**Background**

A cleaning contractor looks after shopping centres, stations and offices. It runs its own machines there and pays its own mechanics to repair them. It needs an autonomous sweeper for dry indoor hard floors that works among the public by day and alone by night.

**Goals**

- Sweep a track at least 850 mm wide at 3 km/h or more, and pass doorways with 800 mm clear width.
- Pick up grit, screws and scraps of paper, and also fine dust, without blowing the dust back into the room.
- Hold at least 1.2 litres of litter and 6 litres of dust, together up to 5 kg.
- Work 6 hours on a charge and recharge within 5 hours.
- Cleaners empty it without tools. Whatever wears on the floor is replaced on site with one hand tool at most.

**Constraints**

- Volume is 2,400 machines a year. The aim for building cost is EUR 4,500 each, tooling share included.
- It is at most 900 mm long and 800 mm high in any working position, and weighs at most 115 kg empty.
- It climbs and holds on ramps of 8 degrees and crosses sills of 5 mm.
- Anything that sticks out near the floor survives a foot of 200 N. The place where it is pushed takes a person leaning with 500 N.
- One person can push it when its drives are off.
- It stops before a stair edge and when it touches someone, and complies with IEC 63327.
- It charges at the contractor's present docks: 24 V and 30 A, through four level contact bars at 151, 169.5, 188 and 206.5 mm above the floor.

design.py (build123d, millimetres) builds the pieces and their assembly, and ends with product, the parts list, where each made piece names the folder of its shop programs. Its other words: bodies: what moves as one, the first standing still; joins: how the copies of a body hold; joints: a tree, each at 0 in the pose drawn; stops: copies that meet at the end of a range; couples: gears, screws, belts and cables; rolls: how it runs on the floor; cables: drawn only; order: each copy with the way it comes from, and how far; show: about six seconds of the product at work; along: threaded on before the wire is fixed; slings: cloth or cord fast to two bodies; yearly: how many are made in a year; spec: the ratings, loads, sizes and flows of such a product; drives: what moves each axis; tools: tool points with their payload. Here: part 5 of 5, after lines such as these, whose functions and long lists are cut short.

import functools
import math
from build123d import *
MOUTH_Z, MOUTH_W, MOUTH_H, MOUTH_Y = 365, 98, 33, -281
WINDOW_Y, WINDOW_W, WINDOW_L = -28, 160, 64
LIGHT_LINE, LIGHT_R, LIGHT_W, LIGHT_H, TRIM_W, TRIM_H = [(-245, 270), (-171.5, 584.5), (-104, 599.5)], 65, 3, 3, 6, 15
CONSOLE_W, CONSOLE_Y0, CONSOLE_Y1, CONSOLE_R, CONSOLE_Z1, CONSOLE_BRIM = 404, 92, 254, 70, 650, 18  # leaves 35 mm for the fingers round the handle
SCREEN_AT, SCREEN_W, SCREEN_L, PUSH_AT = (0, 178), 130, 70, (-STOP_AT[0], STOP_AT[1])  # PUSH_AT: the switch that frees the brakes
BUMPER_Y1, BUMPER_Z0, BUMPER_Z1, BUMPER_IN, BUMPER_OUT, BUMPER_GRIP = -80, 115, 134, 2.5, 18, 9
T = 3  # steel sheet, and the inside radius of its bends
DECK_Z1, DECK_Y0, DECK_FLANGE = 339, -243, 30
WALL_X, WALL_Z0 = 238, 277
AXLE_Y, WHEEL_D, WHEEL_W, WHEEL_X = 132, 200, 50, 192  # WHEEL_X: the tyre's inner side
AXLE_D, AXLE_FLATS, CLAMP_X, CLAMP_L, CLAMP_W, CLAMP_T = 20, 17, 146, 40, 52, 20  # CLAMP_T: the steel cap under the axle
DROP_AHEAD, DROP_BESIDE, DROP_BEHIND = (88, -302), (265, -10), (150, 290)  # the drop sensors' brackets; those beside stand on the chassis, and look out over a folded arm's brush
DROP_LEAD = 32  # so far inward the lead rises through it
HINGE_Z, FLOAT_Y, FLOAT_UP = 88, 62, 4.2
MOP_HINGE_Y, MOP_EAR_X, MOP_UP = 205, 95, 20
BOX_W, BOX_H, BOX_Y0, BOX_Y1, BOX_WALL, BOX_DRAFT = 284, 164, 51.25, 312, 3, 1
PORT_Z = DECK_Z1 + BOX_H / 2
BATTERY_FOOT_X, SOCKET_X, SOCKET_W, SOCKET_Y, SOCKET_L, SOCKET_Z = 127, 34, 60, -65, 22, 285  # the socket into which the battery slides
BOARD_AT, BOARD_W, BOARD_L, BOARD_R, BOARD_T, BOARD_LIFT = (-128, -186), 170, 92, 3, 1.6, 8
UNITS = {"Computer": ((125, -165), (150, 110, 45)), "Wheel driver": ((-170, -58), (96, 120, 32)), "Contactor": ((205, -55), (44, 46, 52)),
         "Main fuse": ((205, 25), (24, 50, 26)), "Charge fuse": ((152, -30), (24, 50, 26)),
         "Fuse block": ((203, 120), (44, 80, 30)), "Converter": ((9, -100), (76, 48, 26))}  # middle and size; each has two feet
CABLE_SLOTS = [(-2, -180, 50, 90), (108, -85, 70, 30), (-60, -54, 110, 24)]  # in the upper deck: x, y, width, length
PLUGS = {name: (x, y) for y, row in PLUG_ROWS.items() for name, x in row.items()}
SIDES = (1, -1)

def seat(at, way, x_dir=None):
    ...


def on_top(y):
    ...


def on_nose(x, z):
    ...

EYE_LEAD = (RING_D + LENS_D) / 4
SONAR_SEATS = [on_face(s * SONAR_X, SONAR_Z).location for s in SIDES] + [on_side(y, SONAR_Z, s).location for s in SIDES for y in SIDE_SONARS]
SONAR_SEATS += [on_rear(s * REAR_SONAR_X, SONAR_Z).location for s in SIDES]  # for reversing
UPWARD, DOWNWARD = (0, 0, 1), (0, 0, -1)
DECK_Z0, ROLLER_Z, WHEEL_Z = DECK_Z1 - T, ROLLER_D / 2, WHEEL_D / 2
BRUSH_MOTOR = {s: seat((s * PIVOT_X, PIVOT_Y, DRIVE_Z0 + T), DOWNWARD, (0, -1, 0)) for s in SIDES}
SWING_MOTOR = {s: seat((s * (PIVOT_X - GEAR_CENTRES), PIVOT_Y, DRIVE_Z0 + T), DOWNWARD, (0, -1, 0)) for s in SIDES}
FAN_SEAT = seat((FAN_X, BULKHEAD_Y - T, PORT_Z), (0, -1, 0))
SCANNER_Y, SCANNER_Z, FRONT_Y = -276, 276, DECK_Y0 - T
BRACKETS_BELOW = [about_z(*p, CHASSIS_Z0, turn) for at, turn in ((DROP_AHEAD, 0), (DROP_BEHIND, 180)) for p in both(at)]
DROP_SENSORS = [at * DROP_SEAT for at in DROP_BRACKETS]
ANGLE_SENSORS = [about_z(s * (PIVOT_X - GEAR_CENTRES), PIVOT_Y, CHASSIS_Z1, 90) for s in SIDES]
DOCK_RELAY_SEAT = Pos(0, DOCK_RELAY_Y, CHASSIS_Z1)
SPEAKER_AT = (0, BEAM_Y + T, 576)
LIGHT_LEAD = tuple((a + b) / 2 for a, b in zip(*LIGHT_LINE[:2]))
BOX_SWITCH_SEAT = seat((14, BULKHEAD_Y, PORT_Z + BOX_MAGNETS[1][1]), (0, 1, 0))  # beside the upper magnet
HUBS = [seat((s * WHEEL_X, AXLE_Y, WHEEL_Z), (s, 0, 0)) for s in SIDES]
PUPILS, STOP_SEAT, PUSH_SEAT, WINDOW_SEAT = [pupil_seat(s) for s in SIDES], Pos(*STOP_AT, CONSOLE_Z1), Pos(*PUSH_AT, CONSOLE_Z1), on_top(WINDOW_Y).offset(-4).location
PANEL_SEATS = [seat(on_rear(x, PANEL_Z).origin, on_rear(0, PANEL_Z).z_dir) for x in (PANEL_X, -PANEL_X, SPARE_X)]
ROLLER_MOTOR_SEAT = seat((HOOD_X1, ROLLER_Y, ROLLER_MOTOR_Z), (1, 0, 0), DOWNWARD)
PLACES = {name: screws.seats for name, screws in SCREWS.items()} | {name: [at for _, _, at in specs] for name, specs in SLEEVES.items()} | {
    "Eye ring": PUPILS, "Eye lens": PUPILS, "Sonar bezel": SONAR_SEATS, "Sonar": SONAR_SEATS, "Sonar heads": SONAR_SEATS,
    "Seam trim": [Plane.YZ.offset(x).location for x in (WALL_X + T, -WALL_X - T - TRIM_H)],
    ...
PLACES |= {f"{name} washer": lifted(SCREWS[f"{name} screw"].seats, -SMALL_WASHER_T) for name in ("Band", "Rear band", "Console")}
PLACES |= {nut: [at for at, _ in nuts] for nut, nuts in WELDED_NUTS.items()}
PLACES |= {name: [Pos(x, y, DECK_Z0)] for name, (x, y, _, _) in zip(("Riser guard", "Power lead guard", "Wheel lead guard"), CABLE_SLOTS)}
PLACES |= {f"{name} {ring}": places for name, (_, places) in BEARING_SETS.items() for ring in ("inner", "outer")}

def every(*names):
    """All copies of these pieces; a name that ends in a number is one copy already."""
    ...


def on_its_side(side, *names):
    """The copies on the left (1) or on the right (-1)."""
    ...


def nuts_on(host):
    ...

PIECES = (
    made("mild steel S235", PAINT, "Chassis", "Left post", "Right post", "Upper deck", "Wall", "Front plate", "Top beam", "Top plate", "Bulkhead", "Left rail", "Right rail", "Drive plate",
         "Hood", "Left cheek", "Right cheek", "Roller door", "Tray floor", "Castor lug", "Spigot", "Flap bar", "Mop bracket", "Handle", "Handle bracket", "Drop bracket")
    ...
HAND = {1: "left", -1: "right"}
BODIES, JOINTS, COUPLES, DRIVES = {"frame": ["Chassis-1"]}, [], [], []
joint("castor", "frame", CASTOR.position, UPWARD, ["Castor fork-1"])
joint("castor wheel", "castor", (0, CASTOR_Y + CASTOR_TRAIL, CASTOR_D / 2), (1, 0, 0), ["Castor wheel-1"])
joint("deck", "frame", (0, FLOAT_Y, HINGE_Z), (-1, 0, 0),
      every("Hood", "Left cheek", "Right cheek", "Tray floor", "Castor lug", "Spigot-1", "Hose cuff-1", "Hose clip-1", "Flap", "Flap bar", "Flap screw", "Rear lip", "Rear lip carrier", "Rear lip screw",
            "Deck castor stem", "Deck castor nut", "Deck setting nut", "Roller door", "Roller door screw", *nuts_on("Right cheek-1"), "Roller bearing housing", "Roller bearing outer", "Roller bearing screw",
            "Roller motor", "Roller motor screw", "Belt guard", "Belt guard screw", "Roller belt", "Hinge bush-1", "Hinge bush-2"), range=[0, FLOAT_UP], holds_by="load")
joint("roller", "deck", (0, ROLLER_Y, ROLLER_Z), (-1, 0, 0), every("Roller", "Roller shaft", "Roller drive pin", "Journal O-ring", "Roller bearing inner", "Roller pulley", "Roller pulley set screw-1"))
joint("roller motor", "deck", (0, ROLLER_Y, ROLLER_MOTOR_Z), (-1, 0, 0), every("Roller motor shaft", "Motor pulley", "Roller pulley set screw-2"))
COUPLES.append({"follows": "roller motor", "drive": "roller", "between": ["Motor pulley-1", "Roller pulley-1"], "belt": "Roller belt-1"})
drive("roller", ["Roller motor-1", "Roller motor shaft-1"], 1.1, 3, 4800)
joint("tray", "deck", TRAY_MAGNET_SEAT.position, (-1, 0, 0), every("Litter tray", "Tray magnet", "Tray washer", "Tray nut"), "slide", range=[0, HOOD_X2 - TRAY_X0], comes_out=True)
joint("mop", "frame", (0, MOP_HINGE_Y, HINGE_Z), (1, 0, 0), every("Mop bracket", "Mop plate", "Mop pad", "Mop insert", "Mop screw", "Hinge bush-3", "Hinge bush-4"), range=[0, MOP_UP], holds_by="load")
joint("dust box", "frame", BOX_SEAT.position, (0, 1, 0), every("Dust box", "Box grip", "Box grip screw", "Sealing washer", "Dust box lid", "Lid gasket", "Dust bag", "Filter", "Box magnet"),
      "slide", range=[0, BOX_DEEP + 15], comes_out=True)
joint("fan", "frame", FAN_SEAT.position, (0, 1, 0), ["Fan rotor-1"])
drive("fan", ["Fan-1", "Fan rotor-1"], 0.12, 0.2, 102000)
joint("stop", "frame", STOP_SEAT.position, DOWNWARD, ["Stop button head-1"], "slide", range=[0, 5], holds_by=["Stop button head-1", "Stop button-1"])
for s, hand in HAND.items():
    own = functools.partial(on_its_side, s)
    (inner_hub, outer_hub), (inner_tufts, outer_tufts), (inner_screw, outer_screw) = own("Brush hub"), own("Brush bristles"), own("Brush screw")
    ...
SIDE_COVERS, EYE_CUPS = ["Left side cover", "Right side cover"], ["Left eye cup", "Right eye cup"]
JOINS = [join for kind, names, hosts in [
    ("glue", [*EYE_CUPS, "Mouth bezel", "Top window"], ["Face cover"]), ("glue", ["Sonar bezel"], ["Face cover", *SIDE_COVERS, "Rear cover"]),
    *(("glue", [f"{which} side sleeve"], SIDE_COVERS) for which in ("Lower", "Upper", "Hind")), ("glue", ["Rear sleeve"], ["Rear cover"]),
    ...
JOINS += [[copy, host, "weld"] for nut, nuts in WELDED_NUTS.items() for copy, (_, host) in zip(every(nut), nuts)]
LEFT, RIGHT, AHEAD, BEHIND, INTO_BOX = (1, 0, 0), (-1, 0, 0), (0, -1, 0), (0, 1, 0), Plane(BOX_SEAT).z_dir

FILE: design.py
def put(way, travel, *names):
    return [{"put": every(*names), "from": list(way), "travel": travel}]


def along_axis(travel, *names):
    """Each copy comes along its own z; from the other end if travel is negative."""
    ways = {}
    for copy in every(*names):
        name, number = copy.rsplit("-", 1)
        way = Plane(PLACES[name][int(number) - 1]).z_dir * math.copysign(1, travel)
        ways.setdefault(tuple(round(v, 4) + 0.0 for v in way), []).append(copy)
    return [{"put": copies, "from": list(way), "travel": abs(travel)} for way, copies in ways.items()]


def screw_in(*names):
    return [step for name in names for step in along_axis(60, name)]


def rings(name, number):
    return f"{name} inner-{number}", f"{name} outer-{number}"


def group(name, first, steps, way, travel, *with_first):
    """Built aside on its first piece, then put in as one."""
    return [{"group": name, "steps": [{"put": every(first, *with_first)}, *steps]}, {"put": [f"@{name}"], "from": list(way), "travel": travel}]


def in_place(*names):
    return [{"put": [copy], "in_place": "threaded"} for copy in every(*names)]


def weld_nuts(host):
    return along_axis(12, *nuts_on(host))


def with_nuts(host, way, travel, *steps):
    """A sheet piece gets its weld nuts, and what else it carries, before it goes in."""
    return group(host.lower(), host, weld_nuts(host) + [step for more in steps for step in more], way, travel)


def arm_steps(side):
    """Pivot and inner spindle are each pressed into their lower bearing while a sleeve can still back its inner ring; the upper bearing follows, with the anvil under the shaft.

    The outer spindle gets both its bearings on the press, and is then bonded into housing and cover by their outer rings.
    The belt goes on slack, with the arm slid in along its slots. The arm is then pulled out against it, and the four screws are tightened.
    """
    own, hand, k = functools.partial(on_its_side, side), HAND[side], 1 if side > 0 else 2
    (inner_pulley, outer_pulley), (inner_grub, outer_grub) = own("Arm pulley", "Tip pulley"), own("Pulley set screw")
    pivot = put(DOWNWARD, 30, *rings("Spindle bearing", 2 * k - 1)) + put(DOWNWARD, 120, *own("Inner spindle")) + put(UPWARD, 50, *rings("Spindle bearing", 2 * k)) + put(UPWARD, 50, *own("Spindle circlip"))
    spindle = put(DOWNWARD, 40, *rings("Cover bearing", k)) + put(UPWARD, 50, outer_pulley) + along_axis(20, outer_grub) + put(UPWARD, 30, *rings("Tip bearing", k))
    arm = (group(f"{hand} arm", f"Arm housing-{k}", put(UPWARD, 30, *own("Arm cap", "Arm reflector", "Arm buffer")), DOWNWARD, 80)
           + put(DOWNWARD, 60, *own("Arm backing")) + along_axis(60, *own("Arm screw")) + put(DOWNWARD, 60, inner_pulley) + along_axis(20, inner_grub) + in_place(f"Arm belt-{k}")
           + group(f"{hand} outer spindle", f"Outer spindle-{k}", spindle, DOWNWARD, 60) + put(DOWNWARD, 60, *own("Arm cover")) + along_axis(60, *own("Arm cover screw")))
    motors = (put(UPWARD, 60, *own("Brush motor", "Brush motor output")) + put(UPWARD, 60, *own("Swing motor", "Swing motor shaft")) + along_axis(60, *own("Gear motor screw"))
              + put(DOWNWARD, 40, *own("Swing pinion")) + along_axis(20, *own("Pinion set screw")) + put(DOWNWARD, 20, *own("Angle magnet")))
    return (group(f"{hand} pivot housing", f"Pivot housing-{k}", put(DOWNWARD, 30, *rings("Pivot bearing", 2 * k - 1)), UPWARD, 60) + along_axis(60, *own("Pivot housing screw"))
            + group(f"{hand} pivot", f"Pivot-{k}", pivot, DOWNWARD, 120) + put(UPWARD, 80, *rings("Pivot bearing", 2 * k))
            + put(UPWARD, 80, *own("Swing wheel")) + along_axis(20, *own("Wheel set screw")) + put(UPWARD, 60, *own("Pivot circlip")) + arm + put(UPWARD, 80, *own("Drive post"))
            + group(f"{hand} arm drive", f"Drive plate-{k}", motors, UPWARD, 100) + along_axis(60, *own("Drive plate screw")))


def sonar_steps(*numbers):
    return [step for k in numbers for step in along_axis(30, f"Sonar bezel-{k}") + along_axis(30, f"Sonar-{k}", f"Sonar heads-{k}")]


def roller_bearing(k, way):
    return group(f"roller bearing {k}", f"Roller bearing housing-{k}", along_axis(-30, *rings("Roller bearing", k)), way, 60) + along_axis(60, *on_its_side(way[0], "Roller bearing screw"))


DECK_STEPS = (
    put(LEFT, 60, "Left cheek") + put(DOWNWARD, 120, "Tray floor") + with_nuts("Right cheek-1", RIGHT, 40) + put(AHEAD, 40, "Castor lug") + put(UPWARD, 60, "Deck castor nut") + put(UPWARD, 100, "Spigot-1")
    + put(DOWNWARD, 100, "Flap") + put(DOWNWARD, 100, "Flap bar") + screw_in("Flap screw") + along_axis(-30, "Hinge bush-1", "Hinge bush-2")
    + put(DOWNWARD, 40, "Rear lip carrier", "Rear lip") + screw_in("Rear lip screw") + roller_bearing(1, LEFT)
    + group("roller shaft", "Roller shaft", put(DOWNWARD, 30, "Roller drive pin") + in_place("Journal O-ring"), RIGHT, 350)
    + put(RIGHT, 60, "Roller motor", "Roller motor shaft") + screw_in("Roller motor screw") + put(LEFT, 50, "Motor pulley") + in_place("Roller belt-1") + put(LEFT, 50, "Roller pulley")
    + along_axis(20, "Roller pulley set screw") + put(LEFT, 60, "Belt guard") + screw_in("Belt guard screw")
    + [step for k in (1, 2) for step in group(f"deck castor {k}", f"Deck castor stem-{k}", put(UPWARD, 40, f"Deck setting nut-{k}"), DOWNWARD, 80, f"Deck castor fork-{k}", f"Deck castor wheel-{k}")])
# The upper body is built on the bench, and lifts off again on six screws for work on the arms' drives
UPPER_STEPS = (
    weld_nuts("Upper deck-1") + in_place("Riser guard", "Power lead guard", "Wheel lead guard") + put(DOWNWARD, 60, "Battery socket") + screw_in("Socket screw")
    + put(UPWARD, 60, *UNITS, "Board standoff") + put(UPWARD, 60, "Control board") + screw_in("Unit screw", "Board screw")
    + with_nuts("Bulkhead-1", UPWARD, 100, put(AHEAD, 40, "Spigot-2"), group("upper cuff", "Hose cuff-2", put(BEHIND, 40, "Hose clip-2"), AHEAD, 40), put(BEHIND, 30, "Port gasket", "Box switch"),
                put(AHEAD, 60, "Fan", "Fan rotor"), screw_in("Fan screw")) + screw_in("Bulkhead screw")
    + with_nuts("Front plate-1", AHEAD, 100, in_place("Front lead guard"), put(AHEAD, 40, "Laser scanner", "Laser scanner window", "Depth camera"), screw_in("Scanner screw", "Camera screw"))
    + screw_in("Front plate screw") + with_nuts("Wall-1", LEFT, 80, along_axis(-20, "Lead bush-1")) + with_nuts("Wall-2", RIGHT, 80, along_axis(-20, "Lead bush-2"))
    + with_nuts("Top beam-1", UPWARD, 120, put(BEHIND, 60, "Speaker"), screw_in("Speaker screw")) + with_nuts("Top plate-1", UPWARD, 80, put(AHEAD, 40, "Top seal")) + screw_in("Wall screw"))
CONTACT_STEPS = [step for k in range(1, 5) for step in group(f"contact {k}", f"Contact-{k}", along_axis(30, f"Contact stud-{2 * k - 1}", f"Contact stud-{2 * k}"), on_nose(0, 0).z_dir, 30)]
ORDER = (
    [{"put": ["Chassis-1"]}] + [step | {"from": list(UPWARD), "travel": 20} for step in in_place("Axle lead guard", "Sensor lead guard")] + put(DOWNWARD, 60, "Axle saddle") + put(DOWNWARD, 250, "Hub stator", "Hub rotor", "Tyre")
    + put(DOWNWARD, 120, "Axle cap") + screw_in("Axle washer", "Axle bolt") + put(DOWNWARD, 150, "Castor plate", "Castor fork", "Castor wheel") + screw_in("Castor screw")
    + put(DOWNWARD, 150, "Hanger", *every("Drop bracket")[:len(BRACKETS_BELOW)]) + put(UPWARD, 60, *every("Drop bracket")[len(BRACKETS_BELOW):])
    + screw_in("Hanger screw", "Drop bracket screw") + along_axis(-30, "Drop sensor") + screw_in("Drop sensor screw")
    + put(UPWARD, 60, "Angle sensor", "Dock relay") + screw_in("Angle sensor screw", "Dock relay screw") + arm_steps(1) + arm_steps(-1) + group("roller deck", "Hood", DECK_STEPS, DOWNWARD, 220)
    + group("lower cuff", "Hose cuff-1", put(DOWNWARD, 40, "Hose clip-1"), UPWARD, 80)
    + group("mop bracket", "Mop bracket", along_axis(-30, "Hinge bush-3", "Hinge bush-4"), DOWNWARD, 150) + screw_in("Hinge screw")
    + with_nuts("Left post-1", UPWARD, 100) + with_nuts("Right post-1", UPWARD, 100) + screw_in("Post screw", "Battery stud") + put(UPWARD, 250, "Band pillar") + put(AHEAD, 300, "Bumper")
    + group("band", "Band", CONTACT_STEPS + screw_in("Contact nut", "Ring terminal", "Terminal nut") + along_axis(40, "Wheel cover", "Lap nut"), UPWARD, 320)
    + put(UPWARD, 150, "Waist liner") + screw_in("Band washer", "Band screw")
    + group("upper body", "Upper deck", UPPER_STEPS, UPWARD, 200) + put(UPWARD, 60, "Left rail", "Right rail") + screw_in("Deck screw", "Rail screw") + in_place("Hose-1")
    + put(BEHIND, 400, "Battery") + screw_in("Battery screw") + put(BEHIND, 150, "Rear band") + put(BEHIND, 150, "Rear liner") + screw_in("Rear band washer", "Rear band screw")
    + put(LEFT, 60, "Seam trim-1", "Handle bracket-1") + put(RIGHT, 60, "Seam trim-2", "Handle bracket-2") + put(LEFT, 60, "Light strip-1") + put(RIGHT, 60, "Light strip-2")
    + group("console", "Console", put(UPWARD, 60, "Stop button", "Stop button head", "Push switch", "Screen") + put(DOWNWARD, 60, "Panel nut-1", "Panel nut-2"), UPWARD, 120) + screw_in("Console washer", "Console screw")
    + group("handle", "Handle", along_axis(30, "Handle plug"), UPWARD, 120) + screw_in("Handle bolt") + along_axis(30, "Handle nut")
    + group("rear cover", "Rear cover", put(AHEAD, 60, "Rear sleeve") + sonar_steps(7, 8) + put(Plane(PANEL_SEATS[0]).z_dir, 60, "Isolator", "Charge socket", "Brake socket") + along_axis(-60, "Panel nut-3", "Panel nut-4", "Panel nut-5"), BEHIND, 200)
    + [step for s, cover in zip(SIDES, SIDE_COVERS) for step in group(cover.lower(), cover, put((-s, 0, 0), 60, *on_its_side(s, "Lower side sleeve", "Upper side sleeve", "Hind side sleeve"))
                                                                      + sonar_steps(4 - s, 5 - s), (s, 0, 0), 100)]
    + group("face", "Face cover", put(AHEAD, 80, *EYE_CUPS, "Mouth bezel") + put(AHEAD, 60, "Eye ring", "Mouth window") + put(AHEAD, 60, "Eye lens") + sonar_steps(1, 2)
            + group("top window", "Top window", put(-on_top(WINDOW_Y).z_dir, 30, "Status lamp"), on_top(WINDOW_Y).z_dir, 40), AHEAD, 500)
    + screw_in("Cover screw") + put(DOWNWARD, 100, "Brush hub", "Brush bristles") + screw_in("Brush screw")
    + put(RIGHT, 450, "Roller") + group("roller door", "Roller door", roller_bearing(2, RIGHT), RIGHT, 320) + along_axis(40, "Roller door screw")
    + group("litter tray", "Litter tray", along_axis(30, "Tray magnet") + screw_in("Tray washer", "Tray nut"), RIGHT, 450)
    + group("mop", "Mop plate", put(UPWARD, 30, "Mop insert") + put(DOWNWARD, 30, "Mop pad"), DOWNWARD, 60) + along_axis(40, "Mop screw")
    + group("dust box lid", "Dust box lid", along_axis(-30, "Box magnet") + put(INTO_BOX, 50, "Lid gasket", "Filter") + put(INTO_BOX, 60, "Dust bag"), BEHIND, 320)
    + group("dust box", "Dust box", put(BEHIND, 40, "Box grip") + screw_in("Sealing washer", "Box grip screw"), BEHIND, 320))


def cable(d, start, *rest, colour="black", first="frame"):
    """Start and end are (point, the way out of the piece); the points between them lie on its way."""
    *via, end = rest
    points = [Vector(p) for p in (start[0], *via, end[0])]
    ways = [Vector(start[1]), *((b - a).normalized() + (c - b).normalized() for a, b, c in zip(points, points[1:], points[2:])), -Vector(end[1])]
    return {"d": d, "finish": f"{colour} rubber", "through": [["frame" if k else first, [round(v, 1) for v in p], [round(v, 3) for v in w.normalized()]] for k, (p, w) in enumerate(zip(points, ways))]}


def port(at, x, y, z, way):
    plane = Plane(at * seat((x, y, z), way))
    return plane.origin, plane.z_dir


def terminal(unit, x, y):
    (u, v), (_, _, high) = UNITS[unit]
    return (u + x, v + y, DECK_Z1 + high), UPWARD


def plug(name, rise=45):
    """The last bend of a cable and its socket on the control board."""
    x, y = PLUGS[name]
    at = Vector(BOARD_AT[0] + x, BOARD_AT[1] + y, DECK_Z1 + BOARD_LIFT + BOARD_T)
    return at + Vector(14, -0.2 * y, rise), (at, UPWARD)


def riser(column, row):
    """A place in the bundle that rises through the upper deck's front slot."""
    x, y = CABLE_SLOTS[0][0] + 10 * column, CABLE_SLOTS[0][1] + 10 * row
    return (x, y, DECK_Z0 - 25), (x, y, DECK_Z1 + 20)


def battery_pole(x):
    return (SOCKET_X + x, SOCKET_Y - SOCKET_L / 2, SOCKET_Z), AHEAD


def lug(contact):
    return port(PLACES["Ring terminal"][contact], 11, 0, 11, UPWARD)


def on_relay(x, y):
    return port(DOCK_RELAY_SEAT, x, y, UNITS["Contactor"][1][2], UPWARD)


# Rails. Battery 24 V, 60 A fuse, isolator, fuse block; every load's minus returns to the block's negative bus.
# Always on, 7.5 A: the wheel driver's logic and brake outputs, and the converter, 12 V 6 A, for computer, scanner, screen, lights, both coils and the control board's logic (5 V, 3.3 V).
# Behind the contactor: 40 A, wheel driver (2 x 15 A, 30 A peak, encoders); 15 A, fan (11 A); 20 A, the control board's motor stages.
# Control board: roller 5 A, 14 A peak, and brushes 2 x 1.5 A, 3 A peak, each with a shunt by which a jam is seen and switched off, and a fuse of its own (10 A, 3 A);
# swing bridges 2 x 0.5 A, limited to 1 A, with encoders and angle sensors on 3.3 V; fan speed, and the box switch without which the fan stays off;
# sonar buses, six drop sensors, lights, dock sense and relay, CAN to computer and wheel driver.
# Stop button and push switch lie in series with the contactor's coil. The button cuts all drives, and the brakes fall.
# The push switch cuts them too, but has the wheel driver lift the brakes while it is held; the battery's management keeps a reserve for that.
# The control board then keeps the contactor open until the robot is started at the screen.
# When the battery is dead and the isolator off, a spare pack on the brake socket feeds the 7.5 A way, behind its fuse; so the pack has a fuse of 7.5 A itself.
# The bumper goes to the control board and to the wheel driver's forward-enable input: while it is pressed the robot brakes, and can only back away.
# Charge port, 30 A, fused at 40 A: to the charge socket, and through the dock relay to the contacts, which are dead until their pilot pair finds the dock.
# Leads of 6 mm are single cores of 6 mm2 (battery, isolator, contactor, wheel driver, charging); the control board's supply has 2 x 2.5 mm2, fan and roller 2 x 1.5 mm2;
# every other cable has all the cores of its load. Each wheel's lead has a plug in its straight run below the chassis. Ties and plug shells aren't drawn
CABLES = [
    cable(6, battery_pole(24), (76, -108, 293), (108, -90, 325), (118, -82, 365), (165, -30, 425), terminal("Main fuse", 0, -15), colour="red"),
    cable(6, terminal("Main fuse", 0, 15), (200, 50, 460), (175, 110, 545), (75, 205, 548), port(PANEL_SEATS[0], -4, 0, -40, DOWNWARD), colour="red"),
    cable(6, port(PANEL_SEATS[0], 4, 0, -40, DOWNWARD), (70, 190, 558), (165, 95, 556), (200, -20, 480), terminal("Contactor", 12, 10), colour="red"),
    cable(6, terminal("Contactor", -12, 10), (192, -10, 440), (198, 60, 430), terminal("Fuse block", 0, -30), colour="red"),
    cable(6, terminal("Contactor", 12, -10), (226, -30, 435), (222, 55, 420), terminal("Fuse block", 12, -30), colour="red"),  # always on
    cable(6, battery_pole(14), (64, -114, 290), (92, -92, 325), (104, -82, 368), (166, -15, 435), (180, 65, 425), terminal("Fuse block", -12, -30)),  # return
    cable(6, terminal("Fuse block", -12, -6), (185, 75, 465), (160, -60, 475), (0, -150, 450), (-125, -140, 430), terminal("Wheel driver", 16, -45), colour="red"),
    cable(6, terminal("Fuse block", -12, 6), (183, 80, 473), (156, -58, 483), (0, -148, 458), (-135, -136, 438), terminal("Wheel driver", 0, -45)),
    cable(4, terminal("Fuse block", 0, 25), (200, 90, 470), (172, -55, 466), (0, -158, 443), (-150, -140, 420), terminal("Wheel driver", -16, -45)),  # its logic and the brakes
    cable(9, terminal("Fuse block", 0, 0), (195, 70, 485), (165, -70, 495), (0, -165, 470), (-165, -165, 430), plug("Supply")[1]),
    cable(7, terminal("Fuse block", 12, 0), (208, 65, 455), (165, -60, 455), (95, -95, 440), port(FAN_SEAT, 0, 14, 86, UPWARD)),
    cable(5, terminal("Fuse block", -12, 25), (182, 85, 450), (168, -50, 440), (85, -105, 410), terminal("Converter", 24, 0)),
    cable(4, port(PANEL_SEATS[2], 0, 0, -24, DOWNWARD), (105, 238, 532), (165, 205, 508), (208, 172, 440), terminal("Fuse block", 12, 25)),  # from a spare pack
    cable(4, terminal("Converter", -8, -12), (35, -125, 415), terminal("Computer", -60, 40)),
    cable(3, battery_pole(5), (32, -120, 290), *riser(1, 3), (35, -150, 410), terminal("Computer", -60, 20)),  # the battery's CAN
    cable(4, terminal("Computer", -60, -40), (10, -215, 410), *plug("Logic")),
    cable(4, terminal("Computer", -60, -25), (15, -205, 402), *plug("Computer bus", 36)),
    cable(4, terminal("Wheel driver", 32, -45), (-120, -140, 402), plug("Wheel bus")[1]),
    cable(3, terminal("Contactor", -12, -10), (120, -110, 425), (0, -160, 420), *plug("Contactor")),
    cable(3, port(FAN_SEAT, 0, -14, 86, UPWARD), (10, -145, 412), *plug("Fan")),
    cable(4, port(STOP_SEAT, 0, 0, -45, DOWNWARD), (120, 130, 572), (-30, 0, 570), (-150, -170, 470), *plug("Stop", 60)),
    cable(4, port(PUSH_SEAT, 0, 0, -45, DOWNWARD), (-150, 130, 572), (-160, 0, 565), (-185, -160, 470), *plug("Push switch", 60)),
    cable(3, port(BOX_SWITCH_SEAT, 0, 11.5, 3, BEHIND), (14, 44, 520), (8, 22, 535), (-20, -70, 500), (-50, -150, 435), *plug("Box switch", 58)),
    cable(6, battery_pole(-8), (38, -112, 268), (105, -112, 285), (124, -90, 325), (130, -84, 365), (142, -62, 398), terminal("Charge fuse", 0, -15), colour="red"),
    cable(6, terminal("Charge fuse", 4, 15), (154, -6, 450), (135, 22, 525), (100, 85, 546), (20, 170, 540), port(PANEL_SEATS[1], 4, 0, -24, DOWNWARD), colour="red"),
    cable(6, port(PANEL_SEATS[1], -4, 0, -24, DOWNWARD), (-90, 190, 545), (-185, 70, 500), (-150, -15, 410), (-104, -54, 355), (-98, -56, 310), (-45, -75, 275), (-5, -105, 283), battery_pole(-24)),
    cable(6, terminal("Charge fuse", -4, 15), (140, -35, 405), (136, -76, 385), (135, -79, 325), (110, -125, 262), (45, -170, 228), on_relay(12, 10), colour="red"),
    cable(5, ((*SCREEN_AT, CONSOLE_Z1 - 16), DOWNWARD), (5, 170, 585), (70, 20, 560), (125, -100, 470), terminal("Computer", 4, 30)),
    cable(3, port(WINDOW_SEAT, -40, 0, -8, DOWNWARD), (-70, -90, 560), (-115, -195, 450), plug("Lamp")[1]),
    cable(3, port(seat(SPEAKER_AT, BEHIND), -20, 0, 20, UPWARD), (50, -115, 540), (85, -150, 450), terminal("Computer", -36, 10)),
    cable(4, ((45, FRONT_Y - 14, MOUTH_Z), LEFT), (72, FRONT_Y - 14, MOUTH_Z), (88, FRONT_Y + 2, MOUTH_Z), ((88, -220, MOUTH_Z), AHEAD)),
    cable(4, ((25, -270, 293), LEFT), (65, -268, 293), (82, FRONT_Y, 293), (60, -212, 295), (20, -212, 318), (17, -212, 345), ((50, -205, 368), RIGHT)),
    cable(6, lug(0), (-22, -250, 185), (-18, -220, 208), on_relay(-12, 10), colour="red"), cable(6, lug(3), (42, -222, 215), (30, -140, 262), battery_pole(-17)),
    cable(3, on_relay(0, -12), (-2, -190, 240), *riser(0, 0), *plug("Dock relay", 56)),
    cable(3, lug(1), (40, -250, 178), (14, -218, 225), *riser(1, -3), *plug("Dock")), cable(3, lug(2), (-14, -250, 196), (-6, -218, 230), *riser(0, -3), *plug("Dock", 52)),
    cable(3, ((60, -309, BUMPER_Z0 + 1), BEHIND), (60, -288, 112), (66, -266, 120), (58, -245, 170), (30, -212, 222), *riser(0, -2), *plug("Bumper", 66)),
    cable(7, port(ROLLER_MOTOR_SEAT, -15, 0, -105, DOWNWARD), (-18, -112, 185), (-5, -130, 250), *riser(0, 3), *plug("Roller", 62), first="deck")]
for s, hand in HAND.items():
    Hand, column, x = hand.title(), 1.5 * s, -50 + 20 * s - 20
    front, middle, hind, rear = (SONAR_SEATS[k] for k in ((0, 2, 3, 6) if s > 0 else (1, 4, 5, 7)))
    ahead, behind, beside = DROP_SENSORS[s < 0::2]
    lead_x, lead_y = s * (DROP_BESIDE[0] - DROP_LEAD), DROP_BESIDE[1]
    CABLES += [
        cable(8, port(HUBS[s < 0], 0, 0, CLAMP_X - WHEEL_X - 4, DOWNWARD), (s * 90, 128, 102), (s * 70, 110, 120), (s * 62, 76, 134), (s * 30 + x / 2 - 5, 15, 135), (x + 4, -44, 135.5), (x, -66, 170), (x, -58, 280), (x, -54, 334),
              (x - 20, -53 + 5 * s, 359 + 5 * s), ((-122, -53 + 6 * s, 358), LEFT)),
        cable(4, port(BRUSH_MOTOR[s], -116, 0, -19.5, RIGHT), (s * 185, -116, 230), (s * 110, -160, 275), *riser(column, 2), *plug(f"{Hand} brush", 54)),
        cable(5, port(SWING_MOTOR[s], -108, 0, -16, RIGHT), (s * 135, -126, 230), (s * 75, -168, 270), *riser(column, 1), *plug(f"{Hand} swing")),
        cable(3, port(ANGLE_SENSORS[s < 0], 0, 11 * s, 9, (0, s, 0)), (s * 110, -244, 138), (s * 92, -212, 165), (s * 55, -190, 235), *riser(0.6 * s, 1), *plug(f"{Hand} angle", 50)),
        cable(3, port(ahead, 0, 6.5, -5, BEHIND), (s * 80, -274, 90), (s * 69, -258, 105), (s * 68, -252, 123), (s * 60, -235, 175), (s * 42, -208, 225), *riser(column, -1), *plug(f"{Hand} drop", 52)),
        cable(3, port(beside, 0, 6.5, -5, BEHIND), (lead_x + s * 11, lead_y, 102), (lead_x, lead_y, 108), (lead_x, lead_y, 132), (s * 215, -50, 195), (s * 175, -105, 250), (s * 70, -195, 285),
              *riser(column, -2), *plug(f"{Hand} drop", 59)),
        cable(3, port(behind, 0, 6.5, -5, BEHIND), (s * 138, 255, 92), (s * 124, 200, 108), (s * 102, 142, 110), (s * 98, 130, 124), (s * 96, 100, 134), (s * 98, -20, 134), (s * 45, -52, 150), (s * 34, -66, 215),
              (s * 30, -135, 250), *riser(0.6 * s, -1), *plug(f"{Hand} drop", 66)),
        cable(3, port(front, -3 * s, 0, -15, DOWNWARD), (s * 182, FRONT_Y + 2, 296), (s * 130, -205, 288), *riser(column, 0), *plug(f"{Hand} sonars", 58)),
        cable(3, port(front, 3 * s, 0, -15, DOWNWARD), (s * 194, FRONT_Y + 2, 296), (s * 205, -165, 296), (s * 236, -126, 300), port(middle, -3 * s, 0, -15, DOWNWARD)),
        cable(3, port(middle, 3 * s, 0, -15, DOWNWARD), (s * 236, -117, 300), (s * 212, -70, 298), (s * 212, 85, 298), (s * 236, 131, 301), port(hind, -3 * s, 0, -15, DOWNWARD)),
        cable(3, port(hind, 3 * s, 0, -15, DOWNWARD), (s * 232, 139, 301), (s * 205, 185, 298), (s * 160, 250, 298), port(rear, 0, 0, -15, DOWNWARD)),
        cable(3, port(PUPILS[s < 0], 0, -EYE_LEAD, 0, DOWNWARD), (s * 120 - 15, -218, 450), *plug(f"{Hand} lights", 64)),
        cable(3, ((s * (WALL_X + T + TRIM_H), *LIGHT_LEAD), (-s, 0, 0)), (s * 232, *LIGHT_LEAD), (s * 195, -208, 428), *plug(f"{Hand} lights", 72))]

product = {
    "name": "Autonomous floor sweeper", "yearly": 2400,
    "pieces": PIECES, "bodies": BODIES, "joins": JOINS, "joints": JOINTS, "couples": COUPLES, "drives": DRIVES, "cables": CABLES, "order": ORDER,
    "stops": [{"joint": "deck", "at": FLOAT_UP, "between": ["Hood-1", "Chassis-1"]}, {"joint": "mop", "at": MOP_UP, "between": ["Mop bracket-1", "Chassis-1"]}],
    "slings": [["Hose-1", "frame", "deck"]],
    "rolls": {"along": [0, -1, 0], "wheels": [["left wheel", "Tyre-1"], ["right wheel", "Tyre-2"], ["castor wheel", "Castor wheel-1"],
                                              ["left deck wheel", "Deck castor wheel-1"], ["right deck wheel", "Deck castor wheel-2"]]},
    "tools": [{"on": "Dust box-1", "at": [0, (BOX_Y0 + BOX_Y1) / 2, PORT_Z], "payload_kg": 5}],
    "show": [{"move": {"roll": 150 * k, "left inner brush": 540 * k, "right inner brush": 540 * k, "roller": 1080 * k, "fan": 1440 * k, "left arm": left, "right arm": right}, "seconds": 1.5, "steady": True}
             for k, (left, right) in enumerate([(0, 0), (60, 0), (60, 60), (0, 0)], 1)],
    "spec": {"size": [930, 770, 700], "grams": 105500, "volts": 24, "watts": 450, "run_hours": 6}}
